**Background**

A lathe builder and its dealers need a self-centring three-jaw power chuck for compact CNC lathes. It grips bar fed through the spindle and short chucked work. The lathe's rotary hydraulic cylinder works it through a draw tube. We expect to sell 500 a year. This is a mid-priced machine accessory: cost matters, but not at the expense of grip or life.

**Goals**

- Total grip of 57 kN at rest from a draw pull of 22 kN, acting 14 mm in front of the top jaws' serration.
- Nominal travel of 3.5 mm at each jaw, and a clear hole of 53 mm.
- Speeds up to 6000 rpm. State the grip that remains there.
- Grip on bores too, with a push of 11 kN.
- Long service under repeated clamping in coolant and chips, with greasing on the lathe.
- No jaw may leave the chuck if a driving part breaks.

**Constraints**

- Swing at most 190 mm in diameter, length at most 95 mm, mass at most 14 kg without top jaws.
- The adapter plate has a 140 mm centring spigot for a recess 6 mm deep (DIN 6353), three M10 screws on a 104.8 mm circle, fitted from the front, and a bore between 79.6 and 82.6 mm.
- The cylinder offers at least 20 mm of stroke. Draw tubes differ between lathes, with threads up to M62 x 2. The chuck must be joined to the tube and its stroke position set from the front, and that setting must not creep.
- Standard top jaws have a 1.5 mm x 60° serration and are held by 12 mm T-nuts with a foot of 17.5 x 7.5 mm.
- Balance quality G 6.3 at top speed.

## Design

**Turning 22 kN into 57 kN**

The brief asks for a force ratio of 57/22 = 2.6 after friction, around a 53 mm hole. Each jaw must give 19 kN. The grip acts 18 mm in front of the body's face if I put the serration 4 mm proud, so the jaw is levered hard as well as pushed.

I first consider a bell-crank lever for each jaw. At 85 per cent efficiency it needs about 3:1, say arms of 8 and 24 mm. The short arm leaves room for a nose of about 5 mm radius. With 7.3·3 = 22 kN on a nose 22 mm wide, the line contact reaches 0.418·√(22000·206000/(22·5)) ≈ 2700 MPa, too much for a face that slides at every clamping. A block under the nose would spread the load, but adds pieces and height.

A wedge ring round the bore, with three inclined T-slots that draw hooks on the jaws inward, gives flat contacts and leaves the centre open. The question is its angle. With 16 mm of stroke for 3.5 mm at the jaw it is 12.3°. At a greased friction of 0.08 (4.6°) the hooks receive 22/tan 16.9° = 72 kN, or 24 kN each. Guide friction takes about 5 kN of that, as worked below, which leaves 19 kN. A 12 mm stroke would shorten the chuck but give only about 46 kN. A 20 mm stroke would load each hook with 28 kN and lengthen the chuck. I take 16 mm.

The hook's head is 22 mm wide on a 14 mm neck. After the round roots, each side bears on a strip about 3 mm wide and at least 15 mm long, so the mean pressure is 24000/(2·3·15) ≈ 270 MPa. That calls for hard, ground, greased faces. The neck's roots on the loaded side are drilled 5 mm round, and the wedge's slot has fully round 8 mm sides.

The wedge runs in a 100 mm bore. A 90 mm bore would keep the mounting holes closed, but the slot's lips, about 5 mm thick at their rear end, would then run out to almost nothing. At 100 mm the M10 holes open into the bore, and three flutes in the wedge clear the screws.

**Keeping the jaw upright**

The grip pushes outward 18 mm in front of the face, and the hook pulls inward 36 to 45 mm behind it, the most with the jaws nearly closed. The guideway must resist up to 19 kN × 63 mm. Its contacts lie about 36 mm apart along the jaw, so each carries about 33 kN. Friction there is 0.08·66 ≈ 5 kN, the loss assumed above.

I make the jaw a cross in section. A 38 mm wide upper part guides it sideways, and two ribs, 50 mm over both and 12 mm thick (7.7 mm at the inner end, to clear the wedge's lips), take the tilting load behind 12 mm of body. Only the 38 mm flanks guide sideways; ribs and heel have 0.5 mm of room on each side. Sharp corners would concentrate the load where the ribs join the slide, so the most loaded root has a radius of 2.5 mm and the body's front groove corners 2 mm. The outer ends of the ribs fall away by 0.35° in front and 0.2° behind, so that a tilting jaw doesn't dig in.

A gusset stiffens the hook and runs in a 20 mm wide pocket in the body. The pocket's closed end catches it if the wedge breaks.

Grease enters through a nipple sunk in each jaw's outer end. Bores lead it to closed grooves in the ribs and to the hook's faces, so the gun can build up pressure. The chuck needs no hose or cable.

**Reaching the draw tube**

A thread cut straight into the wedge would mean turning the whole chuck onto the tube. I use a captive nut instead. Its 72 mm flange turns between the wedge and a bolted ring with 0.2 mm of float. It is supplied as a blank with a 20 mm pilot hole, and the customer bores and threads it. With the front cover off, a key reaches two slots in the nut's front. A spring ball in the ring drops into twelve grooves; with a 2 mm pitch each click moves the setting by 0.17 mm.

Six M5 screws hold the ring. Each takes 22/6 = 3.7 kN directly, and the nut's flange, bearing inside their circle, pries the ring and adds to that. Tightened to 10 N m, a screw holds about 10/(0.2·0.005) = 10 kN. I choose M5 x 25 in class 12.9 and put 9 mm of plain hole ahead of the thread. That leaves 15.7 mm free to stretch, so settling costs less preload. At worst the ring levers about its rim, 45.5 mm from the axis, and a screw sees 3.7·(45.5 − 35)/(45.5 − 40.5) ≈ 7.8 kN. That is below the 10 kN, but scatter in tightening and the screws' fatigue have still to be worked out.

The ring's shoulder stands 16 mm in front of the adapter plate and ends the closing stroke there when no work is in the jaws. Of the chuck, only the ring's 78 mm spigot and the nut enter the plate's bore.

The cover's tube lines the hole. An O-ring seals it to the wedge over the whole stroke, and the cover's flange overlaps a ledge on each jaw.

**Making 500 a year**

Body and wedge are 16MnCr5 and the jaws 18CrNiMo7-6, all carburised to 60 HRC and ground where they slide. The nickel-chromium grade has a stronger core but costs more; for body and wedge I accept the simpler steel and must prove its life. In the jaws it would leave the rib roots too thin a margin, as worked below. The body is forged: a solid 175 x 88 mm blank weighs about 17 kg for a 7.8 kg piece, and dies can form its steps. The jaws, 1500 a year, are milled from flat bar, since most of their faces are straight. The wedge is turned from tube and its slots are milled at the wedge angle. Nut, ring and cover are turned from toughened 42CrMo4, which the customer can still thread. The detent spring is coiled from spring wire. Screws, nipples, ball and O-ring are bought.

**Closing it up**

The jaws go in first, from the rear through the 100 mm bore, and slide outward into their guideways. Wedge, nut, ring and detent are built as one unit. With the jaws pushed inward and pins in the mounting holes to clock the flutes, this unit enters from behind; lead-ins take up the hooks, and the wedge spreads the jaws as it goes home. The cover goes on last. For service, three set screws in it jack it off its seat.

**Against the brief**

- Grip, 57 kN at 22 kN: to be tested. The sum above reaches it with no real reserve and depends on grease. The lathe must limit the pull to 22 kN.
- Jaw travel: met at 3.5 mm nominal; play in the hook takes 0.04 mm at reversal.
- Clear hole: met at 53 mm through the cover, once the customer has bored the nut.
- 6000 rpm: missed with usable top jaws. Each 0.46 kg master jaw pulls outward with 0.46·0.057·628² ≈ 10 kN. A light top jaw with T-nuts and screws, say 0.3 kg at the same radius, adds 7 kN, so only 57 − 3·17 = 6 kN remains, too little to hold work safely. I therefore limit the chuck, with such jaws, to 5100 rpm, where 57 − 3·12.4 ≈ 20 kN remains, a little over a third; that grip is to be measured. Heavy ones need a lower speed. Counterweights, which the model doesn't have, would help, but they need room and mass between the jaws, where the mounting screws are. Does the buyer accept the lower speed, or should a body with counterweights be worked out?
- Bore grip at 11 kN: to be tested. The push puts 3.7 kN on each mounting screw. Gripping bores with 22 kN would give rib roots of 16MnCr5 a finite life, and I haven't shown that 18CrNiMo7-6 cures this, so I don't allow it.
- Long service: to be tested. I estimate a peak near 740 MPa at the jaw's front rib root at full pull. Carburised 16MnCr5 should bear about 860 MPa pulsating, and that margin of 1.16 is too thin where a break can throw a jaw. The jaws' 18CrNiMo7-6 should bear about 1000 MPa, a margin of 1.35, which repeated clamping at full pull must confirm. For the body's grooves and the wedge's lips, in 16MnCr5, the peak stresses must be worked out before release.
- Coolant and chips: to be tested. An O-ring seals the cover's tube to the wedge, but the nut's clearances have no seal, and the guideways have no wipers and need regular cleaning and grease.
- Greasing on the lathe: met, through the jaws' outer ends.
- Jaw retention: the pocket's end blocks the way out; its strength under impact is to be tested.
- Swing, at most 190 mm: met at 172 mm over the open jaws' corners; the body is 169 mm.
- Length, at most 95 mm: met at 85.4 mm.
- Mass, at most 14 kg: met. The pieces add up to about 11 kg, and I state 12 kg.
- Adapter plate: met, with a 140 mm recess 6 mm deep, three 11 mm holes on 104.8 mm, counterbored from the front, and a 78 mm spigot for the bore of at least 79.6 mm.
- Top jaws and T-nuts: met, with a 1.5 mm x 60° serration and a 12 mm slot whose foot space of 19 x 8 mm takes the 17.5 x 7.5 mm foot.
- Draw tube: met up to M62 x 2, with 16 of the 20 mm stroke used. Outside that thread the nut keeps (68 − 62)/2 − 0.45 = 2.55 mm of wall, which 22 kN loads with only about 43 MPa. It is joined and set from the front with the cover off. The detent's hold against creep is to be tested.
- Balance G 6.3: to be tested on each finished chuck; the single detent hole breaks the threefold pattern.
- Cost: not costed.

design.py (build123d, millimetres) builds the pieces and their assembly, and ends with product, the parts list, where each made piece names the folder of its shop programs. Its other words: bodies: what moves as one, the first standing still; joins: how the copies of a body hold; joints: a tree, each at 0 in the pose drawn; holds_by: the pair that keeps a setting, or hand, or load; stops: copies that meet at the end of a range; couples: gears, screws, belts and cables; followers: pushed along until they touch; springs: their two ends; order: each copy with the way it comes from, and how far; show: about six seconds of the product at work; stands: false if it is held, hung or bolted down; mounted: what a wall, door or bench holds; spins: how it spins; part_of: the larger machine; yearly: how many are made in a year; spec: the ratings, loads, sizes and flows of such a product.

FILE: design.py
"""Three-jaw wedge-hook power chuck, 169 mm, with a 53 mm through-hole.

Every made piece is drawn where it sits with the jaws open: z is the spindle axis, z = 0 the body's
front face, and the first jaw runs along +x.
"""

import math

from build123d import *


# Ratings and strokes
JAWS = 3
JAW_ANGLES = [k * 360 / JAWS for k in range(JAWS)]
SECTOR = 180 / JAWS  # from a jaw to the middle between two jaws
WEDGE_STROKE = 16
JAW_STROKE = 3.5
SLOPE = JAW_STROKE / WEDGE_STROKE
WEDGE_ANGLE = math.degrees(math.atan(SLOPE))
DRAW_PULL = 22000
TOTAL_GRIP = 57000  # at rest; there are no counterweights, so it falls to a little over a third at 5100 rpm with light top jaws
GRIP_HEIGHT = 14  # above the serration: the middle of a standard soft jaw
THROUGH_HOLE = 53
PLAY = 0.04  # ground sliding fits and turned pilots
GAP = 0.3  # between faces that must not touch
EDGE = 0.5  # lead-in chamfers
RELIEF_W, RELIEF_DEEP = 3, 0.3  # wheel run-outs at ground shoulders

# Body
BODY_D, BODY_L = 169, 81
RIM_CHAMFER, REAR_CHAMFER = 1.5, 1
RECESS_D, RECESS_DEEP = 140, 6  # DIN 6353 centring recess, 140 H6
RECESS_Z = RECESS_DEEP - BODY_L
RECESS_CHAMFER, RECESS_RELIEF = 0.8, 1.2  # leave a centring band of 4
RIM_GROOVE_W, RIM_GROOVE_DEEP = 1, 0.5
FACE_RINGS, FACE_RING_DEEP = (90, 110), 0.45
BOLT_CIRCLE, BOLT_HOLE = 104.8, 11  # three M10 screws, DIN 6353
BOLT_HEAD_D, BOLT_HEAD_DEEP, BOLT_CHAMFER = 17.5, 12, 0.8
CAVITY_D, CAVITY_Z = 100, -20  # the mounting holes open into it
INNER_D, INNER_Z = 74, -11.5  # room for the ribs while a jaw is fed in
FRONT_BORE = 58
GREASE_GROOVE_Z = -42  # always under the wedge; it takes up the grease that the hooks shed into their pockets
GUIDE_W = 38
RIB_W, RIB_FRONT, RIB_REAR = 50, -12, -24  # grooves with square rear corners, as the disc cutter leaves them
GROOVE_ROOT_D, GROOVE_ROOT_DEEP = 4, 1.5  # the grooves' loaded front corners are drilled round, a little into the wall
HEEL_W, HEEL_Z = 28, -32
SIDE_GAP = 0.5  # beside ribs and heel, which guide nothing sideways
POCKET_W, POCKET_END = 20, 65  # its edges back the wedge's lips, and its end catches the hook's gusset
INDEX_X = 62  # the jaw's index mark, open
TICKS = [INDEX_X - k * JAW_STROKE / 2 for k in range(3)]
TICK_FROM, TICK_TO, TICK_DEEP = 22.5, 26.5, 0.15

# Front cover
COVER_D, COVER_PROUD, COVER_SEAT = 78, 2.6, -4
COVER_CHAMFER, COVER_EDGE = 1.2, 0.3
FLAT_TOP, FLAT_SLOPE = 30.5, 30
TUBE_D, TUBE_END, TUBE_PLAY = 57, -40, 0.2
COVER_CIRCLE, COVER_HEAD_D, COVER_HEAD_DEEP = 66, 10, 3.2
JACK_THREAD, JACK_L, JACK_ANGLE, JACK_SINK = 5, 6, 20, 5.4  # set screws lift the cover off its seat, and keep chips out of their holes
SEAL_BORE, SEAL_CORD, SEAL_Z = 55, 1, -38.3
SEAL_GROOVE_W, SEAL_GROOVE_D = 1.4, 55.4  # squeezes the cord by a fifth
SEAL_LEAD = 1.5  # length of the cone that leads the O-ring into the wedge

# Master jaw
STEP_X, SERRATED_L = 37.5, 47.5
JAW_IN, JAW_OUT = 32.5, STEP_X + SERRATED_L
FLAT_FOOT = STEP_X - JAW_STROKE - 0.2  # the cover's flats clear the closed jaws and take no pull; off the lathe they keep the wedge in
LEDGE_Z = COVER_SEAT - GAP
END_BEVEL = 20
TOOTH_PITCH, TOOTH_ANGLE, TOOTH_LINE = 1.5, 60, 4  # serration 1.5 x 60 degrees for standard top jaws
JAW_TOP, TOOTH_ROUND = TOOTH_LINE + 0.4, 0.1  # the flanks are ground after hardening
TOOTH_ROOT = TOOTH_LINE - TOOTH_PITCH / 4 / math.tan(math.radians(TOOTH_ANGLE / 2))
TOOTH_COUNT = 33  # the gaps run out through both ends, so that a longer top jaw seats on its flanks
TOOTH_GAPS = [(STEP_X + JAW_OUT) / 2 + (k - (TOOTH_COUNT - 1) / 2) * TOOTH_PITCH for k in range(TOOTH_COUNT)]
SLOT_W = 12  # 12 H7, for T-nuts with a round-ended foot of 17.5 x 7.5
FOOT_W, FOOT_TOP, FOOT_FLOOR = 19, -4, -12  # the T-slot cutter leaves square floor corners
FOOT_END = 38
RIB_CHAMFER = 0.5
RIB_TAPER_L, RIB_TAPER_W = 10, 5  # takes the tilting load off the tip of each rib's inner end
FRONT_EASE_X, FRONT_EASE_ANGLE = 70, 0.35  # from here each rib's front falls away, so that its end doesn't dig in when a bore is gripped
REAR_EASE_X, REAR_EASE_ANGLE = 76, 0.2  # its rear likewise, for an outside grip
RIB_ROOT_D, RIB_ROOT_DEEP, RIB_ROOT_ANGLE, RIB_ROOT_END = 5, 2.3, 45, 58  # rounds each rib's root where the tilting load bears
SMALL_ROOT_D, SMALL_ROOT_DEEP = 3, 1.1  # rounds the rest of that root and the rear one, and lets the wheel run out
ROOT_SINK = 0.1  # of a round root, under the ground face that runs out in it
NIPPLE_Z, NIPPLE_ROOM_D, NIPPLE_SEAT = -21, 15, 73.5
NIPPLE_THREAD, NIPPLE_TAPPED, NIPPLE_SHANK = 6, 8, 5.5  # DIN 71412 A, M6 x 1

# Grease ways: each ends in a closed groove or a hole in a ground face, so that the gun builds up pressure
GREASE_BORE, GREASE_END, CROSS_BORE, OUTLET = 5, 53, 2.5, 1.5
GROOVE_D, GROOVE_DEEP = 2, 0.5
RIB_FEED_X = 61
FRONT_GROOVE_Y, FRONT_GROOVE_X = 22, (45, FRONT_EASE_X)
REAR_GROOVE_Y, REAR_GROOVE_X, REAR_GROOVE_D = 19, (57, 77), 6
STOPPER_THREAD, STOPPER_L, STOPPER_TAPPED, STOPPER_SUNK = 3, 3, 4, 0.2  # set screws close the ends of the cross bore
HOOK_FEED_AT, HOOK_OUTLET_Y = 22, 9  # down the slot, where the wedge covers the hook over the whole stroke

# Wedge hook
SLOT_FLOOR = 31  # from the axis, at the wedge's front face
HEAD_W, HEAD_T, NECK_W = 22, 7.8, 14
HOOK_Z, HOOK_LEAD = -54, 1
HEAD_RAMP = 2.5  # eases the load off the front of the head
FLANK_GAP = 0.2
HOOK_ROOT_D = 5  # drilled along the loaded roots of the hook, to round them
LIP_ROOT_D, LIP_ROOT_SPAN = HEAD_T + 2 * ROOT_SINK, 23  # the slot's sides are fully round
MOUTH_LEAD, MOUTH_ANGLE, MOUTH_R = 1.5, 30, 3  # leads the hook in under and between the lips
LIP_ROOM, LIP_END = 11, 5.5  # milled into each side of the jaw for the wedge's lips
GUSSET_FOOT, GUSSET_FILLET = 57, 10
NECK_FILLET = 1.5  # where the neck's sides meet the slide, the heel and the front of the head

# Wedge, retaining ring and draw nut
WEDGE_REAR, SKIRT_L = -47, 6
FLUTE_D, SKIRT_GAP = 12, 16  # clear the mounting screws
NOTCH_FROM, NOTCH_W, NOTCH_CORNER, NOTCH_FLOOR = 26, 34, 4.2, 3  # down the slot, where its lips would run out thin
RING_D, RING_REAR = 92, RECESS_Z + 13
RING_SHOULDER = RECESS_Z + WEDGE_STROKE  # lands on the face of the adapter plate, and so ends the closing stroke
SPIGOT_D = 78  # passes into the bore, 79.6 to 82.6, of the adapter plate for a size 5 spindle nose
RING_CIRCLE, RING_SPREAD = 81, 25
RING_SCREW_ANGLES = [a + SECTOR + side * RING_SPREAD for a in JAW_ANGLES for side in (-1, 1)]
RING_HEAD_W, RING_HEAD_SEAT = 9.5, RING_SHOULDER + 5.3  # the heads lie under the shoulder
RING_SLOT_W, RING_SLOT_FLOOR = HEAD_W + 2, HOOK_Z - 0.5
RING_STRETCH = 9  # plain hole ahead of each thread: a long screw keeps its preload while the nut pries the ring
RING_TAPPED, RING_DRILLED = RING_STRETCH + 10.5, RING_STRETCH + 13
NUT_D, NUT_L, NUT_REAR = 68, 19, RECESS_Z + 11
NUT_FRONT = NUT_REAR + NUT_L
NUT_PILOT, NUT_CHAMFER = 20, 1.5  # blank, to be bored and threaded for the draw tube up to M62 x 2
NUT_FLOOR, RUNOUT_D, RUNOUT_W = -50, 62.5, 2.5
FLANGE_D, FLANGE_T, NOSE_D = 72, 5, 67
NUT_FLOAT, NUT_PLAY = 0.2, 0.1  # along the axis, and on its diameter in the ring
KEY_W, KEY_DEEP, KEY_ANGLE = 8, 3.5, 30
CLICKS, CLICK_D, CLICK_DEEP, CLICK_L = 12, 4, 0.45, 10.5  # grooves for the detent ball, whose flanks stay under 40 degrees
DETENT_Z, DETENT_ANGLE, DETENT_BORE = -55.5, SECTOR, 3.3
BALL_D, PLUG_THREAD, PLUG_L, PLUG_TAPPED = 3, 4, 4, 5.3
BALL_R = NUT_D / 2 - CLICK_DEEP + BALL_D / 2
PLUG_R = RING_D / 2 - 0.2
SPRING_D, SPRING_WIRE, SPRING_COILS, SPRING_FREE = 3, 0.5, 6, 7.2
SPRING_FROM = BALL_R + math.sqrt((BALL_D / 2) ** 2 - (SPRING_D / 2 - SPRING_WIRE) ** 2)  # the ball nests in the end coil
SPRING_L = PLUG_R - PLUG_L - SPRING_FROM

# Screws
SCREW, SCREW_HOLE = 5, 5.5
PITCH = {3: 0.5, 4: 0.7, 5: 0.8, 6: 1}
COVER_SCREW_L = 10
RING_SCREW_L = 25  # class 12.9, tightened to 10 N m

AXIS_HEIGHT = JAW_OUT
FIRST_JAW = 30

UP = (Align.CENTER, Align.CENTER, Align.MIN)
DOWN = (Align.CENTER, Align.CENTER, Align.MAX)

# Origin on the slot's floor at the wedge's front face; x runs rearward down the slot, z away from the axis.
SLOT_PLANE = Plane(origin=(SLOT_FLOOR, 0, CAVITY_Z), x_dir=(SLOPE, 0, -1), z_dir=(1, 0, SLOPE))


def incline(z, lift=0):
    """Distance from the axis, at height z, of the face that lies lift above the wedge slot's floor."""
    return SLOT_FLOOR + SLOPE * (CAVITY_Z - z) + lift * math.hypot(1, SLOPE)


def along_slot(z, lift):
    """How far down the slot that face reaches height z."""
    return SLOT_PLANE.to_local_coords(Vector(incline(z, lift), 0, z)).X


GROOVE_ROOT = (RIB_W / 2 + SIDE_GAP + GROOVE_ROOT_DEEP - GROOVE_ROOT_D / 2, RIB_FRONT + ROOT_SINK - GROOVE_ROOT_D / 2)

# The jaw's ground faces
FLANK = (GUIDE_W - PLAY) / 2
RIB_FACE, RIB_BACK = RIB_FRONT - PLAY / 2, RIB_REAR + PLAY / 2
HEAD_INNER, HEAD_OUTER = PLAY / 2, HEAD_T - PLAY / 2
HEAD_FRONT = CAVITY_Z + GAP - LIP_END
RIB_ROOT = (FLANK - RIB_ROOT_DEEP + RIB_ROOT_D / 2, RIB_FACE - ROOT_SINK + RIB_ROOT_D / 2)
ROOT_OUT, ROOT_OFF = SMALL_ROOT_D / 2 - SMALL_ROOT_DEEP, SMALL_ROOT_D / 2 - ROOT_SINK  # a small root's centre, from its wall and its face
OUTER_ROOT = (FLANK + ROOT_OUT, RIB_FACE + ROOT_OFF)
HEEL_ROOT = (HEEL_W / 2 + ROOT_OUT, RIB_BACK - ROOT_OFF)
EASES = [(FRONT_EASE_X, OUTER_ROOT[0], RIB_FACE, -FRONT_EASE_ANGLE), (REAR_EASE_X, HEEL_ROOT[0], RIB_BACK, REAR_EASE_ANGLE)]  # x, y, z, slope
MOUTH_X, MOUTH_DEEP = incline(CAVITY_Z, HEAD_T) + MOUTH_LEAD - MOUTH_R, MOUTH_R / math.tan(math.radians(MOUTH_ANGLE))


def on_slot(s, y, lift):
    return SLOT_PLANE.from_local_coords((s, y, lift))


def roots(d, y, lift, z_from, z_to):
    return [(d, *(on_slot(along_slot(z, lift), side, lift) for z in (z_from, z_to))) for side in (y, -y)]


# Slanted holes, as (diameter, mouth, end)
HOOK_ROOTS = roots(HOOK_ROOT_D, NECK_W / 2, HEAD_T + HOOK_ROOT_D / 2 - ROOT_SINK, HOOK_Z, HEAD_FRONT + LIP_END / 2)
LIP_ROOTS = roots(LIP_ROOT_D, LIP_ROOT_SPAN / 2, HEAD_T / 2, CAVITY_Z, WEDGE_REAR - 1.5)
RIB_FEEDS = [(OUTLET, Vector(RIB_FEED_X, way * FRONT_GROOVE_Y, RIB_FACE), Vector(RIB_FEED_X, way * REAR_GROOVE_Y, RIB_BACK)) for way in (1, -1)]
HOOK_FEED = (CROSS_BORE, on_slot(HOOK_FEED_AT, 0, HEAD_INNER), Vector(GREASE_END + GREASE_BORE / 2, 0, NIPPLE_Z))


def drilled(holes):
    """What the drills take out along slanted holes."""
    with BuildPart(mode=Mode.PRIVATE) as drills:
        for d, mouth, end in holes:
            with Locations(Plane(end, z_dir=end - mouth)):
                Cylinder(d / 2, (end - mouth).length + d / 2, align=DOWN)
                Cone(d / 2, 0, 0.3 * d, align=UP)
    return drills.part


def ball_groove(length, d=GROOVE_D, deep=GROOVE_DEEP):
    """A round groove with closed ends, along x in a face that looks up from z = 0."""
    centre = Plane.XY.offset(d / 2 - deep)
    with BuildPart(mode=Mode.PRIVATE) as groove:
        with BuildSketch(centre):
            SlotCenterToCenter(length, d)
            split(bisect_by=Plane.XZ)
        revolve(axis=Axis(centre.origin, centre.x_dir), revolution_arc=180)
        with BuildSketch(centre):
            SlotCenterToCenter(length, d)
        extrude(amount=d)
    return groove.part


def hook_lead(lift, way):
    """The two ends of the chamfer that leads a face of the hook into the wedge; way points into the metal."""
    return (incline(HOOK_Z, lift) + way * HOOK_LEAD, HOOK_Z), (incline(HOOK_Z + HOOK_LEAD, lift), HOOK_Z + HOOK_LEAD)


def head_ramp():
    """The two ends of the ramp at the front of the head's loaded faces."""
    return (incline(HEAD_FRONT - HEAD_RAMP, HEAD_OUTER), HEAD_FRONT - HEAD_RAMP), (incline(HEAD_FRONT, HEAD_OUTER - HEAD_RAMP / 2), HEAD_FRONT)


def jaw_end(y):
    """The jaw's outer end: flat in the middle, bevelled to follow the rim."""
    return JAW_OUT - max(abs(y) - HEEL_W / 2, 0) * math.tan(math.radians(END_BEVEL))


def both_sides(half):
    """A closed outline from its right half."""
    return half + [(-y, z) for y, z in reversed(half)]


def countersink(d, z):
    """A 90 degree cone of diameter d at height z, taken from the piece at the present locations."""
    with Locations((0, 0, z)):
        Cone(0, d / 2, d / 2, align=DOWN, mode=Mode.SUBTRACT)


def make_body():
    rim, recess, cavity = BODY_D / 2, RECESS_D / 2, CAVITY_D / 2
    with BuildPart() as guideway:
        with BuildSketch(Plane.YZ):
            Polygon(*both_sides([
                (GUIDE_W / 2 + EDGE, 0), (GUIDE_W / 2, -EDGE), (GUIDE_W / 2, RIB_FRONT),
                (RIB_W / 2 + SIDE_GAP, RIB_FRONT), (RIB_W / 2 + SIDE_GAP, RIB_REAR),
                (HEEL_W / 2 + SIDE_GAP, RIB_REAR), (HEEL_W / 2 + SIDE_GAP, HEEL_Z - GAP)]), align=None)
            with Locations(both_sides([GROOVE_ROOT])):
                Circle(GROOVE_ROOT_D / 2)
        extrude(amount=rim + 1, dir=(1, 0, 0))
        # Pocket for the hook
        with BuildSketch(Plane.XY.offset(HOOK_Z - 1)):
            with Locations((POCKET_END / 2, 0)):
                SlotOverall(POCKET_END, POCKET_W)
        extrude(amount=HEEL_Z - HOOK_Z + 1)
    with BuildPart() as tick:
        with BuildSketch(Plane.XZ.offset(-TICK_FROM)):
            Polygon((-TICK_DEEP, 0), (0, -TICK_DEEP), (TICK_DEEP, 0), align=None)
        extrude(amount=TICK_TO - TICK_FROM, dir=(0, 1, 0))
        with Locations((0, TICK_FROM), (0, TICK_TO)):
            Cone(0, TICK_DEEP, TICK_DEEP, align=DOWN)
    with BuildPart() as body:
        with BuildSketch(Plane.XZ):
            Polygon(
                (COVER_D / 2 + COVER_EDGE, 0), (rim - RIM_CHAMFER, 0), (rim, -RIM_CHAMFER),
                (rim, REAR_CHAMFER - BODY_L), (rim - REAR_CHAMFER, -BODY_L),
                (recess + RECESS_CHAMFER, -BODY_L), (recess, RECESS_CHAMFER - BODY_L), (recess, RECESS_Z),
                (cavity + EDGE, RECESS_Z), (cavity, RECESS_Z + EDGE), (cavity, CAVITY_Z),
                (INNER_D / 2, CAVITY_Z), (INNER_D / 2, INNER_Z), (FRONT_BORE / 2, INNER_Z),
                (FRONT_BORE / 2, COVER_SEAT), (COVER_D / 2, COVER_SEAT), (COVER_D / 2, -COVER_EDGE), align=None)
            # Groove round the rear of the rim
            with Locations((rim, RECESS_Z + RIM_GROOVE_W / 2)):
                Rectangle(2 * RIM_GROOVE_DEEP, RIM_GROOVE_W, mode=Mode.SUBTRACT)
            # Run-outs of the two ground bores, and the cavity's grease groove
            with Locations((recess, RECESS_Z - RECESS_RELIEF / 2)):
                Rectangle(2 * RELIEF_DEEP, RECESS_RELIEF, mode=Mode.SUBTRACT)
            with Locations((cavity, CAVITY_Z - RELIEF_W / 2), (cavity, GREASE_GROOVE_Z)):
                Rectangle(2 * RELIEF_DEEP, RELIEF_W, mode=Mode.SUBTRACT)
            # Rings on the face, for setting the top jaws alike
            with Locations([(d / 2, 0) for d in FACE_RINGS]):
                RegularPolygon(FACE_RING_DEEP, 4, mode=Mode.SUBTRACT)
        revolve(axis=Axis.Z)
        with PolarLocations(0, JAWS):
            add(guideway.part, mode=Mode.SUBTRACT)
            with Locations([(x, 0) for x in TICKS]):
                add(tick.part, mode=Mode.SUBTRACT)
        with PolarLocations(BOLT_CIRCLE / 2, JAWS, SECTOR):
            CounterBoreHole(BOLT_HOLE / 2, BOLT_HEAD_D / 2, BOLT_HEAD_DEEP)
            countersink(BOLT_HEAD_D + 2 * BOLT_CHAMFER, 0)
            countersink(BOLT_HOLE + 2 * BOLT_CHAMFER, -BOLT_HEAD_DEEP)
        with PolarLocations(COVER_CIRCLE / 2, JAWS, SECTOR):
            Hole(SCREW / 2, -CAVITY_Z)
    return body.part


def make_master_jaw():
    rib, heel = RIB_W / 2, HEEL_W / 2
    holes = drilled([*HOOK_ROOTS, *RIB_FEEDS, HOOK_FEED])
    front_groove = ball_groove(FRONT_GROOVE_X[1] - FRONT_GROOVE_X[0])
    rear_groove = ball_groove(REAR_GROOVE_X[1] - REAR_GROOVE_X[0], REAR_GROOVE_D)
    hook_groove = ball_groove(2 * HOOK_OUTLET_Y)
    rib_root = ball_groove(RIB_ROOT_END, RIB_ROOT_D, RIB_ROOT_D / 2)
    outer_root = ball_groove(JAW_OUT - RIB_ROOT_END, SMALL_ROOT_D, SMALL_ROOT_D / 2)
    # Room for a lip of the wedge, with round corners at the neck
    side, middle, wall = Plane.XZ.offset(NECK_W / 2), HEAD_FRONT + LIP_END / 2, HEAD_OUTER + LIP_ROOM
    behind = HOOK_Z - LIP_END
    with BuildPart() as lip_room:
        with BuildSketch(side):
            SlotArc(Edge.make_line((JAW_IN, middle), (incline(CAVITY_Z, wall), middle)), LIP_END)
            Polygon(*reversed(head_ramp()), (incline(behind, HEAD_OUTER), behind), (JAW_OUT, behind), (JAW_OUT, HEEL_Z),
                    (incline(HEEL_Z, wall), HEEL_Z), (incline(middle, wall), middle), align=None)
        extrude(amount=rib)
        fillet(lip_room.edges().group_by(Axis.Y)[-1], NECK_FILLET)
        # The place of the head, and the strip along its loaded face whose root is drilled
        with BuildSketch(side):
            Polygon((JAW_IN, HEAD_FRONT), (JAW_IN, HOOK_Z), (incline(HOOK_Z, HEAD_OUTER), HOOK_Z), *head_ramp(), align=None)
            Polygon(*[(incline(z, HEAD_OUTER), z) for z in (HEAD_FRONT, HOOK_Z)],
                    *[(incline(z, HEAD_OUTER + HOOK_ROOT_D), z) for z in (HOOK_Z, HEAD_FRONT)], align=None)
        extrude(amount=rib)
    with BuildPart() as jaw:
        # Cross-shaped slide, with round roots at the rear and the front of each rib
        with BuildSketch(Plane.YZ.offset(JAW_IN)):
            Polygon(*both_sides([
                (FLANK - EDGE, JAW_TOP), (FLANK, JAW_TOP - EDGE), (FLANK, RIB_FACE),
                (rib - RIB_CHAMFER, RIB_FACE), (rib, RIB_FACE - RIB_CHAMFER),
                (rib, RIB_BACK + RIB_CHAMFER), (rib - RIB_CHAMFER, RIB_BACK),
                (heel, RIB_BACK), (heel, HEEL_Z)]), align=None)
            with Locations(both_sides([HEEL_ROOT])):
                Circle(SMALL_ROOT_D / 2, mode=Mode.SUBTRACT)
        extrude(amount=JAW_OUT - JAW_IN, dir=(1, 0, 0))
        for root, x, (y, z) in ((rib_root, RIB_ROOT_END / 2, RIB_ROOT), (outer_root, (RIB_ROOT_END + JAW_OUT) / 2, OUTER_ROOT)):
            with Locations([Pos(x, way * y, z) * Rot(-way * RIB_ROOT_ANGLE, 0, 0) for way in (1, -1)]):
                add(root, mode=Mode.SUBTRACT)
        # Eased outer ends of the ribs
        for x, y, z, slope in EASES:
            with BuildSketch(Plane.XZ.offset(y)):
                Polygon((x, z), (JAW_OUT, z + (JAW_OUT - x) * math.tan(math.radians(slope))), (JAW_OUT, z), align=None)
            eased = extrude(amount=rib - y, dir=(0, -1, 0), mode=Mode.SUBTRACT)
            mirror(eased, Plane.XZ, mode=Mode.SUBTRACT)
        # Neck and gusset of the hook
        with BuildSketch(Plane.XZ) as neck:
            Polygon((JAW_IN, HEEL_Z + 1), (JAW_IN, HOOK_Z), (incline(HOOK_Z, HEAD_OUTER), HOOK_Z),
                    (GUSSET_FOOT, HEEL_Z), (NIPPLE_SEAT, HEEL_Z), (NIPPLE_SEAT, HEEL_Z + 1), align=None)
            fillet(neck.vertices().sort_by_distance((GUSSET_FOOT, HEEL_Z, 0))[0], GUSSET_FILLET)
        extrude(amount=NECK_W / 2 + NECK_FILLET, both=True)
        # Room for the wedge's lips, and the hook's head under them
        add(lip_room.part, mode=Mode.SUBTRACT)
        mirror(lip_room.part, Plane.XZ, mode=Mode.SUBTRACT)
        with BuildSketch(Plane.XZ):
            Polygon((JAW_IN, HEAD_FRONT), (JAW_IN, HOOK_Z), *hook_lead(HEAD_OUTER, -1), *head_ramp(), align=None)
        extrude(amount=HEAD_W / 2, both=True)
        # Inner face, which the wedge pushes on to open, and its lead-in
        split(bisect_by=SLOT_PLANE.offset(HEAD_INNER), keep=Keep.TOP)
        with BuildSketch(Plane.XZ):
            Polygon(*hook_lead(HEAD_INNER, 1), (JAW_IN, HOOK_Z), align=None)
        extrude(amount=HEAD_W / 2, both=True, mode=Mode.SUBTRACT)
        # Bevels of the outer end, and tapers of the ribs' inner ends
        with BuildSketch(Plane.XY.offset(HEEL_Z)):
            Polygon((JAW_OUT, heel), (JAW_OUT, rib), (jaw_end(rib), rib), align=None)
            Polygon((JAW_IN, rib - RIB_TAPER_W), (JAW_IN + RIB_TAPER_L, rib), (JAW_IN, rib), align=None)
            mirror(about=Plane.XZ)
        extrude(amount=JAW_TOP - HEEL_Z, dir=(0, 0, 1), mode=Mode.SUBTRACT)
        # Ledge under the cover, and the T-slot
        with BuildSketch(Plane.XY.offset(LEDGE_Z)):
            with Locations((STEP_X, 0)):
                Rectangle(STEP_X, GUIDE_W, align=(Align.MAX, Align.CENTER))
            Rectangle(JAW_OUT, SLOT_W, align=(Align.MIN, Align.CENTER))
        extrude(amount=JAW_TOP - LEDGE_Z, mode=Mode.SUBTRACT)
        with BuildSketch(Plane.XY.offset(FOOT_FLOOR)):
            with Locations((JAW_OUT, 0)):
                SlotOverall(2 * (JAW_OUT - FOOT_END), FOOT_W)
        extrude(amount=FOOT_TOP - FOOT_FLOOR, mode=Mode.SUBTRACT)
        # Serration
        with BuildSketch(Plane.XZ) as gaps:
            half = (JAW_TOP - TOOTH_ROOT) * math.tan(math.radians(TOOTH_ANGLE / 2))
            with Locations([(x, 0) for x in TOOTH_GAPS]):
                Polygon((-half, JAW_TOP), (0, TOOTH_ROOT), (half, JAW_TOP), align=None)
            fillet(gaps.vertices().group_by(Axis.Y)[0], TOOTH_ROUND)
        extrude(amount=rib, both=True, mode=Mode.SUBTRACT)
        # Index mark for the stroke ticks
        with BuildSketch(Plane.XY.offset(JAW_TOP)):
            with Locations((INDEX_X, FLANK)):
                RegularPolygon(2 * TICK_DEEP, 4)
        extrude(amount=-JAW_TOP, mode=Mode.SUBTRACT)
        # Nipple seat and main grease way
        with Locations(Plane(origin=(JAW_OUT, 0, NIPPLE_Z), z_dir=(1, 0, 0))):
            sunk = JAW_OUT - NIPPLE_SEAT
            CounterBoreHole(NIPPLE_THREAD / 2, NIPPLE_ROOM_D / 2, sunk, sunk + NIPPLE_TAPPED)
            countersink(NIPPLE_ROOM_D + 2 * EDGE, 0)
            Hole(GREASE_BORE / 2, JAW_OUT - GREASE_END)
        # Cross bore, and the grooves that it feeds in the front and back of both ribs
        for way in (1, -1):
            with Locations(Plane(origin=(RIB_FEED_X, way * rib, NIPPLE_Z), z_dir=(0, way, 0))):
                CounterBoreHole(CROSS_BORE / 2, STOPPER_THREAD / 2, STOPPER_TAPPED, rib)
            with Locations((sum(FRONT_GROOVE_X) / 2, way * FRONT_GROOVE_Y, RIB_FACE)):
                add(front_groove, mode=Mode.SUBTRACT)
            with Locations(Pos(sum(REAR_GROOVE_X) / 2, way * REAR_GROOVE_Y, RIB_BACK) * Rot(180, 0, 0)):
                add(rear_groove, mode=Mode.SUBTRACT)
        # Groove across the hook's inner face, and its outlets through the head to both loaded faces
        with Locations(Plane(HOOK_FEED[1], x_dir=(0, 1, 0), z_dir=-SLOT_PLANE.z_dir)):
            add(hook_groove, mode=Mode.SUBTRACT)
            with GridLocations(2 * HOOK_OUTLET_Y, 0, 2, 1):
                Hole(OUTLET / 2, HEAD_T)
        add(holes, mode=Mode.SUBTRACT)
    return jaw.part


def make_wedge():
    outside, bore, skirt, nose = (CAVITY_D - PLAY) / 2, TUBE_D / 2, RING_D / 2, NOSE_D / 2 + 2 * NUT_PLAY
    end, floor, neck = WEDGE_REAR - SKIRT_L, NUT_FRONT + GAP, NECK_W + 2 * FLANK_GAP
    sides = drilled(LIP_ROOTS)
    with BuildPart() as slot:
        with BuildSketch(SLOT_PLANE):
            Rectangle(CAVITY_D, LIP_ROOT_SPAN)
        extrude(amount=HEAD_T)
        with BuildSketch(SLOT_PLANE):
            Rectangle(CAVITY_D, neck)
        extrude(amount=outside - SLOT_FLOOR + 1)
        with BuildSketch(SLOT_PLANE.offset(NOTCH_FLOOR)):
            with Locations((NOTCH_FROM, 0)):
                RectangleRounded(NOTCH_W, NOTCH_W, NOTCH_CORNER, align=(Align.MIN, Align.CENTER))
        extrude(amount=outside - SLOT_FLOOR + 1)
        add(sides)
    # Lead-ins under and between the lips
    with BuildPart() as mouth:
        with BuildSketch(Plane.XZ):
            Polygon((MOUTH_X - MOUTH_R, CAVITY_Z), (MOUTH_X, CAVITY_Z - MOUTH_DEEP), (MOUTH_X + MOUTH_R, CAVITY_Z), align=None)
        extrude(amount=LIP_ROOT_SPAN / 2, both=True)
        with Locations([(MOUTH_X, way * LIP_ROOT_SPAN / 2, CAVITY_Z) for way in (1, -1)]):
            Cone(0, MOUTH_R, MOUTH_DEEP, align=DOWN)
        with BuildSketch(Plane.YZ.offset(MOUTH_X)):
            Polygon(*both_sides([(neck / 2 + MOUTH_LEAD, CAVITY_Z), (neck / 2 + MOUTH_LEAD - MOUTH_R, CAVITY_Z - MOUTH_DEEP)]), align=None)
        extrude(amount=outside, dir=(1, 0, 0))
    with BuildPart() as wedge:
        with BuildSketch(Plane.XZ):
            Polygon(
                (bore + EDGE, CAVITY_Z), (outside - 2 * EDGE, CAVITY_Z), (outside, CAVITY_Z - 2 * EDGE),
                (outside, end + EDGE), (outside - EDGE, end), (skirt + GAP, end), (skirt, end + GAP), (skirt, WEDGE_REAR),
                (nose + GAP, WEDGE_REAR), (nose, WEDGE_REAR + GAP), (nose, floor),
                (bore + EDGE, floor), (bore, floor + EDGE), (bore, CAVITY_Z - SEAL_LEAD), align=None)
        revolve(axis=Axis.Z)
        with PolarLocations(0, JAWS):
            add(slot.part, mode=Mode.SUBTRACT)
            add(mouth.part, mode=Mode.SUBTRACT)
        # Flutes for the mounting screws
        with Locations((0, 0, end)):
            with PolarLocations(BOLT_CIRCLE / 2, JAWS, SECTOR):
                Cylinder(FLUTE_D / 2, CAVITY_Z - end, align=UP, mode=Mode.SUBTRACT)
                Box(2 * FLUTE_D, SKIRT_GAP, SKIRT_L, align=UP, mode=Mode.SUBTRACT)
        with Locations([Rot(0, 0, a) * Pos(RING_CIRCLE / 2, 0, WEDGE_REAR) for a in RING_SCREW_ANGLES]):
            Cylinder(SCREW / 2, RING_DRILLED, align=UP, mode=Mode.SUBTRACT)
            Cylinder(SCREW_HOLE / 2, RING_STRETCH, align=UP, mode=Mode.SUBTRACT)
    return wedge.part


def make_retaining_ring():
    outside, spigot, bore, recess = (RING_D - PLAY) / 2, SPIGOT_D / 2, (NUT_D + NUT_PLAY) / 2, FLANGE_D / 2 + NUT_PLAY
    floor = WEDGE_REAR - FLANGE_T - NUT_FLOAT
    screws = [Rot(0, 0, a) * Pos(RING_CIRCLE / 2, 0) for a in RING_SCREW_ANGLES]
    with BuildPart() as ring:
        with BuildSketch(Plane.XZ):
            Polygon(
                (recess + GAP, WEDGE_REAR), (outside - EDGE, WEDGE_REAR), (outside, WEDGE_REAR - EDGE),
                (outside, RING_SHOULDER + EDGE), (outside - EDGE, RING_SHOULDER), (spigot, RING_SHOULDER),
                (spigot, RING_REAR + EDGE), (spigot - EDGE, RING_REAR), (bore + GAP, RING_REAR), (bore, RING_REAR + GAP),
                (bore, floor - GAP), (bore + GAP, floor), (recess, floor), (recess, WEDGE_REAR - GAP), align=None)
        revolve(axis=Axis.Z)
        # Slots that clear the hooks
        with BuildSketch(Plane.XY.offset(RING_SLOT_FLOOR)):
            with PolarLocations(outside, JAWS):
                Rectangle(outside, RING_SLOT_W)
        extrude(amount=WEDGE_REAR - RING_SLOT_FLOOR, mode=Mode.SUBTRACT)
        # Screw holes, with head pockets open to the outside
        with BuildSketch(Plane.XY.offset(RING_REAR)):
            with Locations(screws):
                Circle(SCREW_HOLE / 2)
        extrude(amount=WEDGE_REAR - RING_REAR, mode=Mode.SUBTRACT)
        with BuildSketch(Plane.XY.offset(RING_REAR)):
            with Locations(screws):
                Circle(RING_HEAD_W / 2)
                Rectangle(RING_HEAD_W, RING_HEAD_W, align=(Align.MIN, Align.CENTER))
        extrude(amount=RING_HEAD_SEAT - RING_REAR, mode=Mode.SUBTRACT)
        # Detent hole
        with Locations(Rot(0, 0, DETENT_ANGLE) * Pos(outside, 0, DETENT_Z) * Rot(0, 90, 0)):
            CounterBoreHole(DETENT_BORE / 2, PLUG_THREAD / 2, PLUG_TAPPED, outside)
    return ring.part


def make_draw_nut():
    outside, flange, nose, pilot, mouth = NUT_D / 2, FLANGE_D / 2, NOSE_D / 2, NUT_PILOT / 2, THROUGH_HOLE / 2
    back = WEDGE_REAR - FLANGE_T
    with BuildPart() as nut:
        with BuildSketch(Plane.XZ):
            Polygon(
                (mouth + GAP, NUT_FRONT), (nose - EDGE, NUT_FRONT), (nose, NUT_FRONT - EDGE), (nose, WEDGE_REAR),
                (flange - GAP, WEDGE_REAR), (flange, WEDGE_REAR - GAP), (flange, back + GAP), (flange - GAP, back),
                (outside, back), (outside, NUT_REAR + EDGE), (outside - EDGE, NUT_REAR),
                (pilot + EDGE, NUT_REAR), (pilot, NUT_REAR + EDGE),
                (pilot, NUT_FLOOR - NUT_CHAMFER), (pilot + NUT_CHAMFER, NUT_FLOOR),
                (RUNOUT_D / 2, NUT_FLOOR), (RUNOUT_D / 2, NUT_FLOOR + RUNOUT_W),
                (mouth, NUT_FLOOR + RUNOUT_W), (mouth, NUT_FRONT - GAP), align=None)
        revolve(axis=Axis.Z)
        # Slots for the fitting key
        with BuildSketch(Plane.XY.offset(NUT_FRONT)):
            Rectangle(2 * FLANGE_D, KEY_W, rotation=KEY_ANGLE)
        extrude(amount=-KEY_DEEP, mode=Mode.SUBTRACT)
        # Grooves for the detent ball
        with BuildSketch(Plane.XY.offset(NUT_REAR)):
            with PolarLocations(outside - CLICK_DEEP + CLICK_D / 2, CLICKS, DETENT_ANGLE):
                Circle(CLICK_D / 2)
        extrude(amount=CLICK_L, mode=Mode.SUBTRACT)
    return nut.part


def make_front_cover():
    flange, tube, bore = (COVER_D - PLAY) / 2, (TUBE_D - TUBE_PLAY) / 2, THROUGH_HOLE / 2
    knee = COVER_PROUD - (FLAT_FOOT - FLAT_TOP) / math.tan(math.radians(FLAT_SLOPE))
    with BuildPart() as flat:
        with BuildSketch(Plane.XZ):
            Polygon((FLAT_TOP, COVER_PROUD), (FLAT_FOOT, knee), (FLAT_FOOT, COVER_SEAT),
                    (COVER_D, COVER_SEAT), (COVER_D, COVER_PROUD), align=None)
        extrude(amount=flange, both=True)
    with BuildPart() as cover:
        with BuildSketch(Plane.XZ):
            Polygon(
                (bore + COVER_CHAMFER, COVER_PROUD), (flange - COVER_EDGE, COVER_PROUD), (flange, COVER_PROUD - COVER_EDGE),
                (flange, COVER_SEAT + EDGE), (flange - EDGE, COVER_SEAT), (tube, COVER_SEAT),
                (tube, TUBE_END + EDGE), (tube - EDGE, TUBE_END), (bore + EDGE, TUBE_END), (bore, TUBE_END + EDGE),
                (bore, COVER_PROUD - COVER_CHAMFER), align=None)
            with Locations((SEAL_GROOVE_D / 2, SEAL_Z)):
                Rectangle(2 * SEAL_CORD, SEAL_GROOVE_W, align=(Align.MIN, Align.CENTER), mode=Mode.SUBTRACT)
        revolve(axis=Axis.Z)
        with PolarLocations(0, JAWS):
            add(flat.part, mode=Mode.SUBTRACT)
        with Locations((0, 0, COVER_PROUD)):
            with PolarLocations(COVER_CIRCLE / 2, JAWS, SECTOR):
                CounterBoreHole(SCREW_HOLE / 2, COVER_HEAD_D / 2, COVER_HEAD_DEEP)
            # Jacking holes
            with PolarLocations(COVER_CIRCLE / 2, JAWS, SECTOR + JACK_ANGLE):
                CounterSinkHole(JACK_THREAD / 2, JACK_SINK / 2, counter_sink_angle=90)
    return cover.part


def make_cover_screw():
    """ISO 7380 button head: 9.5 across, 2.75 high, key 3."""
    with BuildPart() as screw:
        with BuildSketch(Plane.XZ):
            with BuildLine():
                Polyline((1.9, 2.75), (0, 2.75), (0, -COVER_SCREW_L), (SCREW / 2 - EDGE, -COVER_SCREW_L),
                         (SCREW / 2, EDGE - COVER_SCREW_L), (SCREW / 2, 0), (4.75, 0), (4.75, 0.4))
                RadiusArc((4.75, 0.4), (1.9, 2.75), -5.25)
            make_face()
        revolve(axis=Axis.Z)
        with BuildSketch(Plane.XY.offset(2.75)):
            RegularPolygon(1.5, 6, major_radius=False)
        extrude(amount=-2, mode=Mode.SUBTRACT)
    return screw.part


def make_ring_screw():
    """ISO 4762 cap head: 8.5 across, 5 high, key 4."""
    with BuildPart() as screw:
        Cylinder(4.25, 5, align=UP)
        Cylinder(SCREW / 2, RING_SCREW_L, align=DOWN)
        rims = screw.edges().filter_by(GeomType.CIRCLE).sort_by(Axis.Z)
        chamfer([rims[0], rims[-1]], EDGE)
        with BuildSketch(Plane.XY.offset(5)):
            RegularPolygon(2, 6, major_radius=False)
        extrude(amount=-2.5, mode=Mode.SUBTRACT)
    return screw.part


def set_screw(d, length):
    """ISO 4026, with a key of half its diameter."""
    with BuildPart() as screw:
        Cylinder(d / 2, length, align=DOWN)
        chamfer(screw.edges().sort_by(Axis.Z)[0], 0.12 * d)
        with BuildSketch():
            RegularPolygon(d / 4, 6, major_radius=False)
        extrude(amount=-0.4 * d, mode=Mode.SUBTRACT)
    return screw.part


def make_jacking_screw():
    return set_screw(JACK_THREAD, JACK_L)


def make_grease_stopper():
    return set_screw(STOPPER_THREAD, STOPPER_L)


def make_grease_nipple():
    """DIN 71412 A cone nipple: hexagon 7, head 6.5."""
    with BuildPart() as nipple:
        with BuildSketch(Plane.XZ):
            with BuildLine():
                Polyline((2.2, 10), (0.8, 10), (0.8, 9.5), (0, 9.5), (0, -NIPPLE_SHANK), (NIPPLE_THREAD / 2 - EDGE, -NIPPLE_SHANK),
                         (NIPPLE_THREAD / 2, EDGE - NIPPLE_SHANK), (NIPPLE_THREAD / 2, 3), (2.2, 4.5), (2.2, 5.5))
                ThreePointArc((2.2, 5.5), (3.25, 7.75), (2.2, 10))
            make_face()
        revolve(axis=Axis.Z)
        with BuildSketch():
            RegularPolygon(3.5, 6, major_radius=False)
        extrude(amount=3)
    return nipple.part


def make_o_ring():
    with BuildPart() as seal:
        Torus((SEAL_BORE + SEAL_CORD) / 2, SEAL_CORD / 2)
    return seal.part


def make_detent_ball():
    with BuildPart() as ball:
        Sphere(BALL_D / 2)
    return ball.part


def make_detent_spring():
    with BuildPart() as spring:
        with BuildSketch():
            Circle(SPRING_D / 2)
            Circle(SPRING_D / 2 - SPRING_WIRE, mode=Mode.SUBTRACT)
        extrude(amount=SPRING_L)
    return spring.part


def make_detent_plug():
    return set_screw(PLUG_THREAD, PLUG_L)


CHUCK = Pos(0, 0, AXIS_HEIGHT) * Rot(90, 0, 0) * Rot(0, 0, FIRST_JAW)


def place(angle, r=0, z=0):
    return CHUCK * Rot(0, 0, angle) * Pos(r, 0, z)


def point(angle, r, z):
    return list(place(angle, r, z).position)


def outward(angle, length=1):
    a = math.radians(angle + FIRST_JAW)
    return [length * math.cos(a), 0, length * math.sin(a)]


RADIAL = Rot(0, 90, 0)
FORWARD, REARWARD = [0, -1, 0], [0, 1, 0]

if __name__ == "__main__":
    jaw, nipple, cover_screw, ring_screw = make_master_jaw(), make_grease_nipple(), make_cover_screw(), make_ring_screw()
    stopper, jacking_screw = make_grease_stopper(), make_jacking_screw()
    assembly = Compound(children=[
        CHUCK * make_body(),  # Body-1
        *[place(a) * jaw for a in JAW_ANGLES],  # Master jaw
        *[place(a, NIPPLE_SEAT, NIPPLE_Z) * RADIAL * nipple for a in JAW_ANGLES],  # Grease nipple
        *[place(a, RIB_FEED_X, NIPPLE_Z) * Rot(-90 * way, 0, 0) * Pos(0, 0, RIB_W / 2 - STOPPER_SUNK) * stopper for a in JAW_ANGLES for way in (1, -1)],  # Grease stopper
        CHUCK * make_wedge(),  # Wedge-1
        CHUCK * make_draw_nut(),  # Draw nut-1
        CHUCK * make_retaining_ring(),  # Retaining ring-1
        *[place(a, RING_CIRCLE / 2, RING_HEAD_SEAT) * Rot(180, 0, 0) * ring_screw for a in RING_SCREW_ANGLES],  # Ring screw
        place(DETENT_ANGLE, BALL_R, DETENT_Z) * make_detent_ball(),  # Detent ball-1
        place(DETENT_ANGLE, SPRING_FROM, DETENT_Z) * RADIAL * make_detent_spring(),  # Detent spring-1
        place(DETENT_ANGLE, PLUG_R, DETENT_Z) * RADIAL * make_detent_plug(),  # Detent plug-1
        CHUCK * make_front_cover(),  # Front cover-1
        place(0, 0, SEAL_Z) * make_o_ring(),  # O-ring-1
        *[place(a + SECTOR, COVER_CIRCLE / 2, COVER_PROUD - COVER_HEAD_DEEP) * cover_screw for a in JAW_ANGLES],  # Cover screw
        *[place(a + SECTOR + JACK_ANGLE, COVER_CIRCLE / 2, COVER_SEAT + JACK_L) * jacking_screw for a in JAW_ANGLES],  # Jacking screw
    ])


def thread(d, start, end, male=False):
    return {"male": male, "d": d, "pitch": PITCH[d], "from": start, "to": end}


NUMBERED = list(enumerate(JAW_ANGLES, 1))
RING_SCREWS = [f"Ring screw-{k}" for k in range(1, len(RING_SCREW_ANGLES) + 1)]
COVER_SCREWS = [f"Cover screw-{k}" for k, _ in NUMBERED]
JACKING_SCREWS = [f"Jacking screw-{k}" for k, _ in NUMBERED]
STOPPERS = {k: [f"Grease stopper-{2 * k - 1}", f"Grease stopper-{2 * k}"] for k, _ in NUMBERED}
FEED_IN = 44.5  # how far inward of its place a jaw passes through the cavity
HARD, TOUGH = "case-hardening steel 16MnCr5", "alloy steel 42CrMo4"

# The chuck has no drive, cable or sensor of its own: the lathe's cylinder moves the draw nut through a tube.
# Top jaws, T-nuts, mounting screws and adapter plate are fitted at the lathe.
product = {
    "name": "Three-jaw through-hole power chuck 160-53",
    "yearly": 500,
    "part_of": "CNC lathe with a rotary hydraulic cylinder",
    "stands": False,
    "mounted": ["Body-1"],
    "pieces": {
        "Body": {"folder": "body", "material": HARD, "finish": "steel"},
        "Master jaw": {"folder": "master_jaw", "material": "case-hardening steel 18CrNiMo7-6", "finish": "steel"},
        "Wedge": {"folder": "wedge", "material": HARD, "finish": "steel"},
        "Draw nut": {"folder": "draw_nut", "material": TOUGH, "finish": "steel"},
        "Retaining ring": {"folder": "retaining_ring", "material": TOUGH, "finish": "steel"},
        "Front cover": {"folder": "front_cover", "material": TOUGH, "finish": "steel"},
        "Detent spring": {"folder": "detent_spring", "material": "spring steel", "finish": "steel"},
        "Ring screw": {"bought": f"ISO4762 M{SCREW}x{RING_SCREW_L}", "finish": "blackened steel"},
        "Cover screw": {"bought": f"ISO7380 M{SCREW}x{COVER_SCREW_L}", "finish": "blackened steel"},
        "Jacking screw": {"bought": f"ISO4026 M{JACK_THREAD}x{JACK_L}", "finish": "blackened steel"},
        "Grease stopper": {"bought": f"ISO4026 M{STOPPER_THREAD}x{STOPPER_L}", "finish": "blackened steel"},
        "Grease nipple": {"bought": "DIN 71412 A grease nipple M6 x 1", "material": "steel", "finish": "zinc steel", "grams": 3,
                          "threads": [thread(NIPPLE_THREAD, [0, 0, 0], [0, 0, -NIPPLE_SHANK], True)]},
        "O-ring": {"bought": f"ORING {SEAL_BORE}x{SEAL_CORD}", "material": "rubber NBR", "finish": "black rubber"},
        "Detent ball": {"bought": f"BALL {BALL_D}"},
        "Detent plug": {"bought": f"ISO4026 M{PLUG_THREAD}x{PLUG_L}", "finish": "blackened steel"},
    },
    "bodies": {
        "body": ["Body-1", "Front cover-1", "O-ring-1", *COVER_SCREWS, *JACKING_SCREWS],
        "wedge": ["Wedge-1", "Retaining ring-1", *RING_SCREWS, "Detent spring-1", "Detent plug-1"],
        "nut": ["Draw nut-1"],
        "ball": ["Detent ball-1"],
        **{f"jaw {k}": [f"Master jaw-{k}", f"Grease nipple-{k}", *STOPPERS[k]] for k, _ in NUMBERED},
    },
    "joins": [["Detent plug-1", "Retaining ring-1", "glue"], *[[screw, "Wedge-1", "glue"] for screw in RING_SCREWS],  # thread-locker
              *[[stopper, f"Master jaw-{k}", "glue"] for k, _ in NUMBERED for stopper in STOPPERS[k]]],
    "joints": [
        {"name": "draw", "type": "slide", "on": "body", "moves": "wedge", "at": point(0, 0, CAVITY_Z), "axis": REARWARD,
         "range": [0, WEDGE_STROKE], "holds_by": "load"},  # the oil in the lathe's cylinder moves and holds it
        *[{"name": f"jaw {k}", "type": "slide", "on": "body", "moves": f"jaw {k}", "at": point(a, INDEX_X, CAVITY_Z),
           "axis": outward(a, -1), "range": [0, JAW_STROKE]} for k, a in NUMBERED],
        {"name": "nut", "type": "hinge", "on": "wedge", "moves": "nut", "at": point(0, 0, DETENT_Z), "axis": FORWARD,
         "holds_by": ["Detent ball-1", "Draw nut-1"]},
        {"name": "detent", "type": "slide", "on": "wedge", "moves": "ball", "at": point(DETENT_ANGLE, BALL_R, DETENT_Z),
         "axis": outward(DETENT_ANGLE), "range": [0, CLICK_DEEP]},
    ],
    "spins": {"axis": FORWARD, "at": point(0, 0, RECESS_Z)},  # an endless axis to 5100 rpm, whose bearings and motor are the lathe's
    "couples": [{"follows": f"jaw {k}", "drive": "draw", "ratio": SLOPE, "between": [f"Master jaw-{k}", "Wedge-1"]} for k, _ in NUMBERED],
    "followers": [{"joint": "detent", "between": ["Detent ball-1", "Draw nut-1"], "toward": -1}],
    "springs": [{"copy": "Detent spring-1", "from": ["ball", point(DETENT_ANGLE, SPRING_FROM, DETENT_Z)],
                 "to": ["wedge", point(DETENT_ANGLE, SPRING_FROM + SPRING_L, DETENT_Z)]}],
    # Closed with no work, the ring's shoulder lands on the adapter plate at the end of the stroke, before the jaws reach the cover.
    "stops": [{"joint": "draw", "at": 0, "between": ["Wedge-1", "Body-1"]}],
    "order": [
        {"put": ["Body-1"]},
        *[step for k, a in NUMBERED for step in (
            {"group": f"jaw set {k}", "steps": [
                {"put": [f"Master jaw-{k}"]},
                *[{"put": [stopper], "from": outward(a + side), "travel": 8} for stopper, side in zip(STOPPERS[k], (90, -90))]]},
            {"put": [f"@jaw set {k}"], "path": [outward(a, -FEED_IN), [0, BODY_L + 10, 0]]},
            {"put": [f"Grease nipple-{k}"], "from": outward(a), "travel": 25})],
        {"group": "wedge set", "steps": [
            {"put": ["Wedge-1"]},
            {"put": ["Draw nut-1"], "from": REARWARD, "travel": 20},
            {"put": ["Retaining ring-1"], "from": REARWARD, "travel": 25},
            {"put": RING_SCREWS, "from": REARWARD, "travel": 40},
            {"put": ["Detent ball-1"], "from": outward(DETENT_ANGLE), "travel": 15},
            {"put": ["Detent spring-1"], "from": outward(DETENT_ANGLE), "travel": 15},
            {"put": ["Detent plug-1"], "from": outward(DETENT_ANGLE), "travel": 10}]},
        # The jaws are first pushed inward against a 50 mm plug, and pins in the mounting holes clock the wedge by its flutes.
        # The plug is drawn, the lead-ins take up the hooks, and the wedge spreads the jaws as it goes home
        {"put": ["@wedge set"], "from": REARWARD, "travel": 70},
        {"group": "cover set", "steps": [
            {"put": ["Front cover-1"]},
            {"put": ["O-ring-1"], "from": REARWARD, "travel": 10}]},
        {"put": ["@cover set"], "from": FORWARD, "travel": 50},
        {"put": COVER_SCREWS, "from": FORWARD, "travel": 20},
        {"put": JACKING_SCREWS, "from": FORWARD, "travel": 15},
    ],
    "show": [
        {"move": {"draw": WEDGE_STROKE}, "seconds": 1.2},
        {"move": {"spin": 720}, "seconds": 3},
        {"move": {"draw": 0}, "seconds": 1.2},
        {"move": {"nut": 90}, "seconds": 1},
    ],
    "spec": {
        "grams": 12000,
        "work": [{"drive": "draw", "by": "fluid", "out": "jaw 1", "travel": JAW_STROKE, "newtons": TOTAL_GRIP / JAWS, "rated": DRAW_PULL}],
        "size": [BODY_D, BODY_L + JAW_TOP, BODY_D / 2 + JAW_OUT],
        "loads": [{"on": "Draw nut-1", "newtons": DRAW_PULL, "way": REARWARD},
                  *[{"on": f"Master jaw-{k}", "newtons": TOTAL_GRIP / JAWS, "way": outward(a), "at": point(a, INDEX_X, TOOTH_LINE + GRIP_HEIGHT)}
                    for k, a in NUMBERED]],
        "mates": [["Body-1", f"PCD {BOLT_CIRCLE}"]],
    },
}
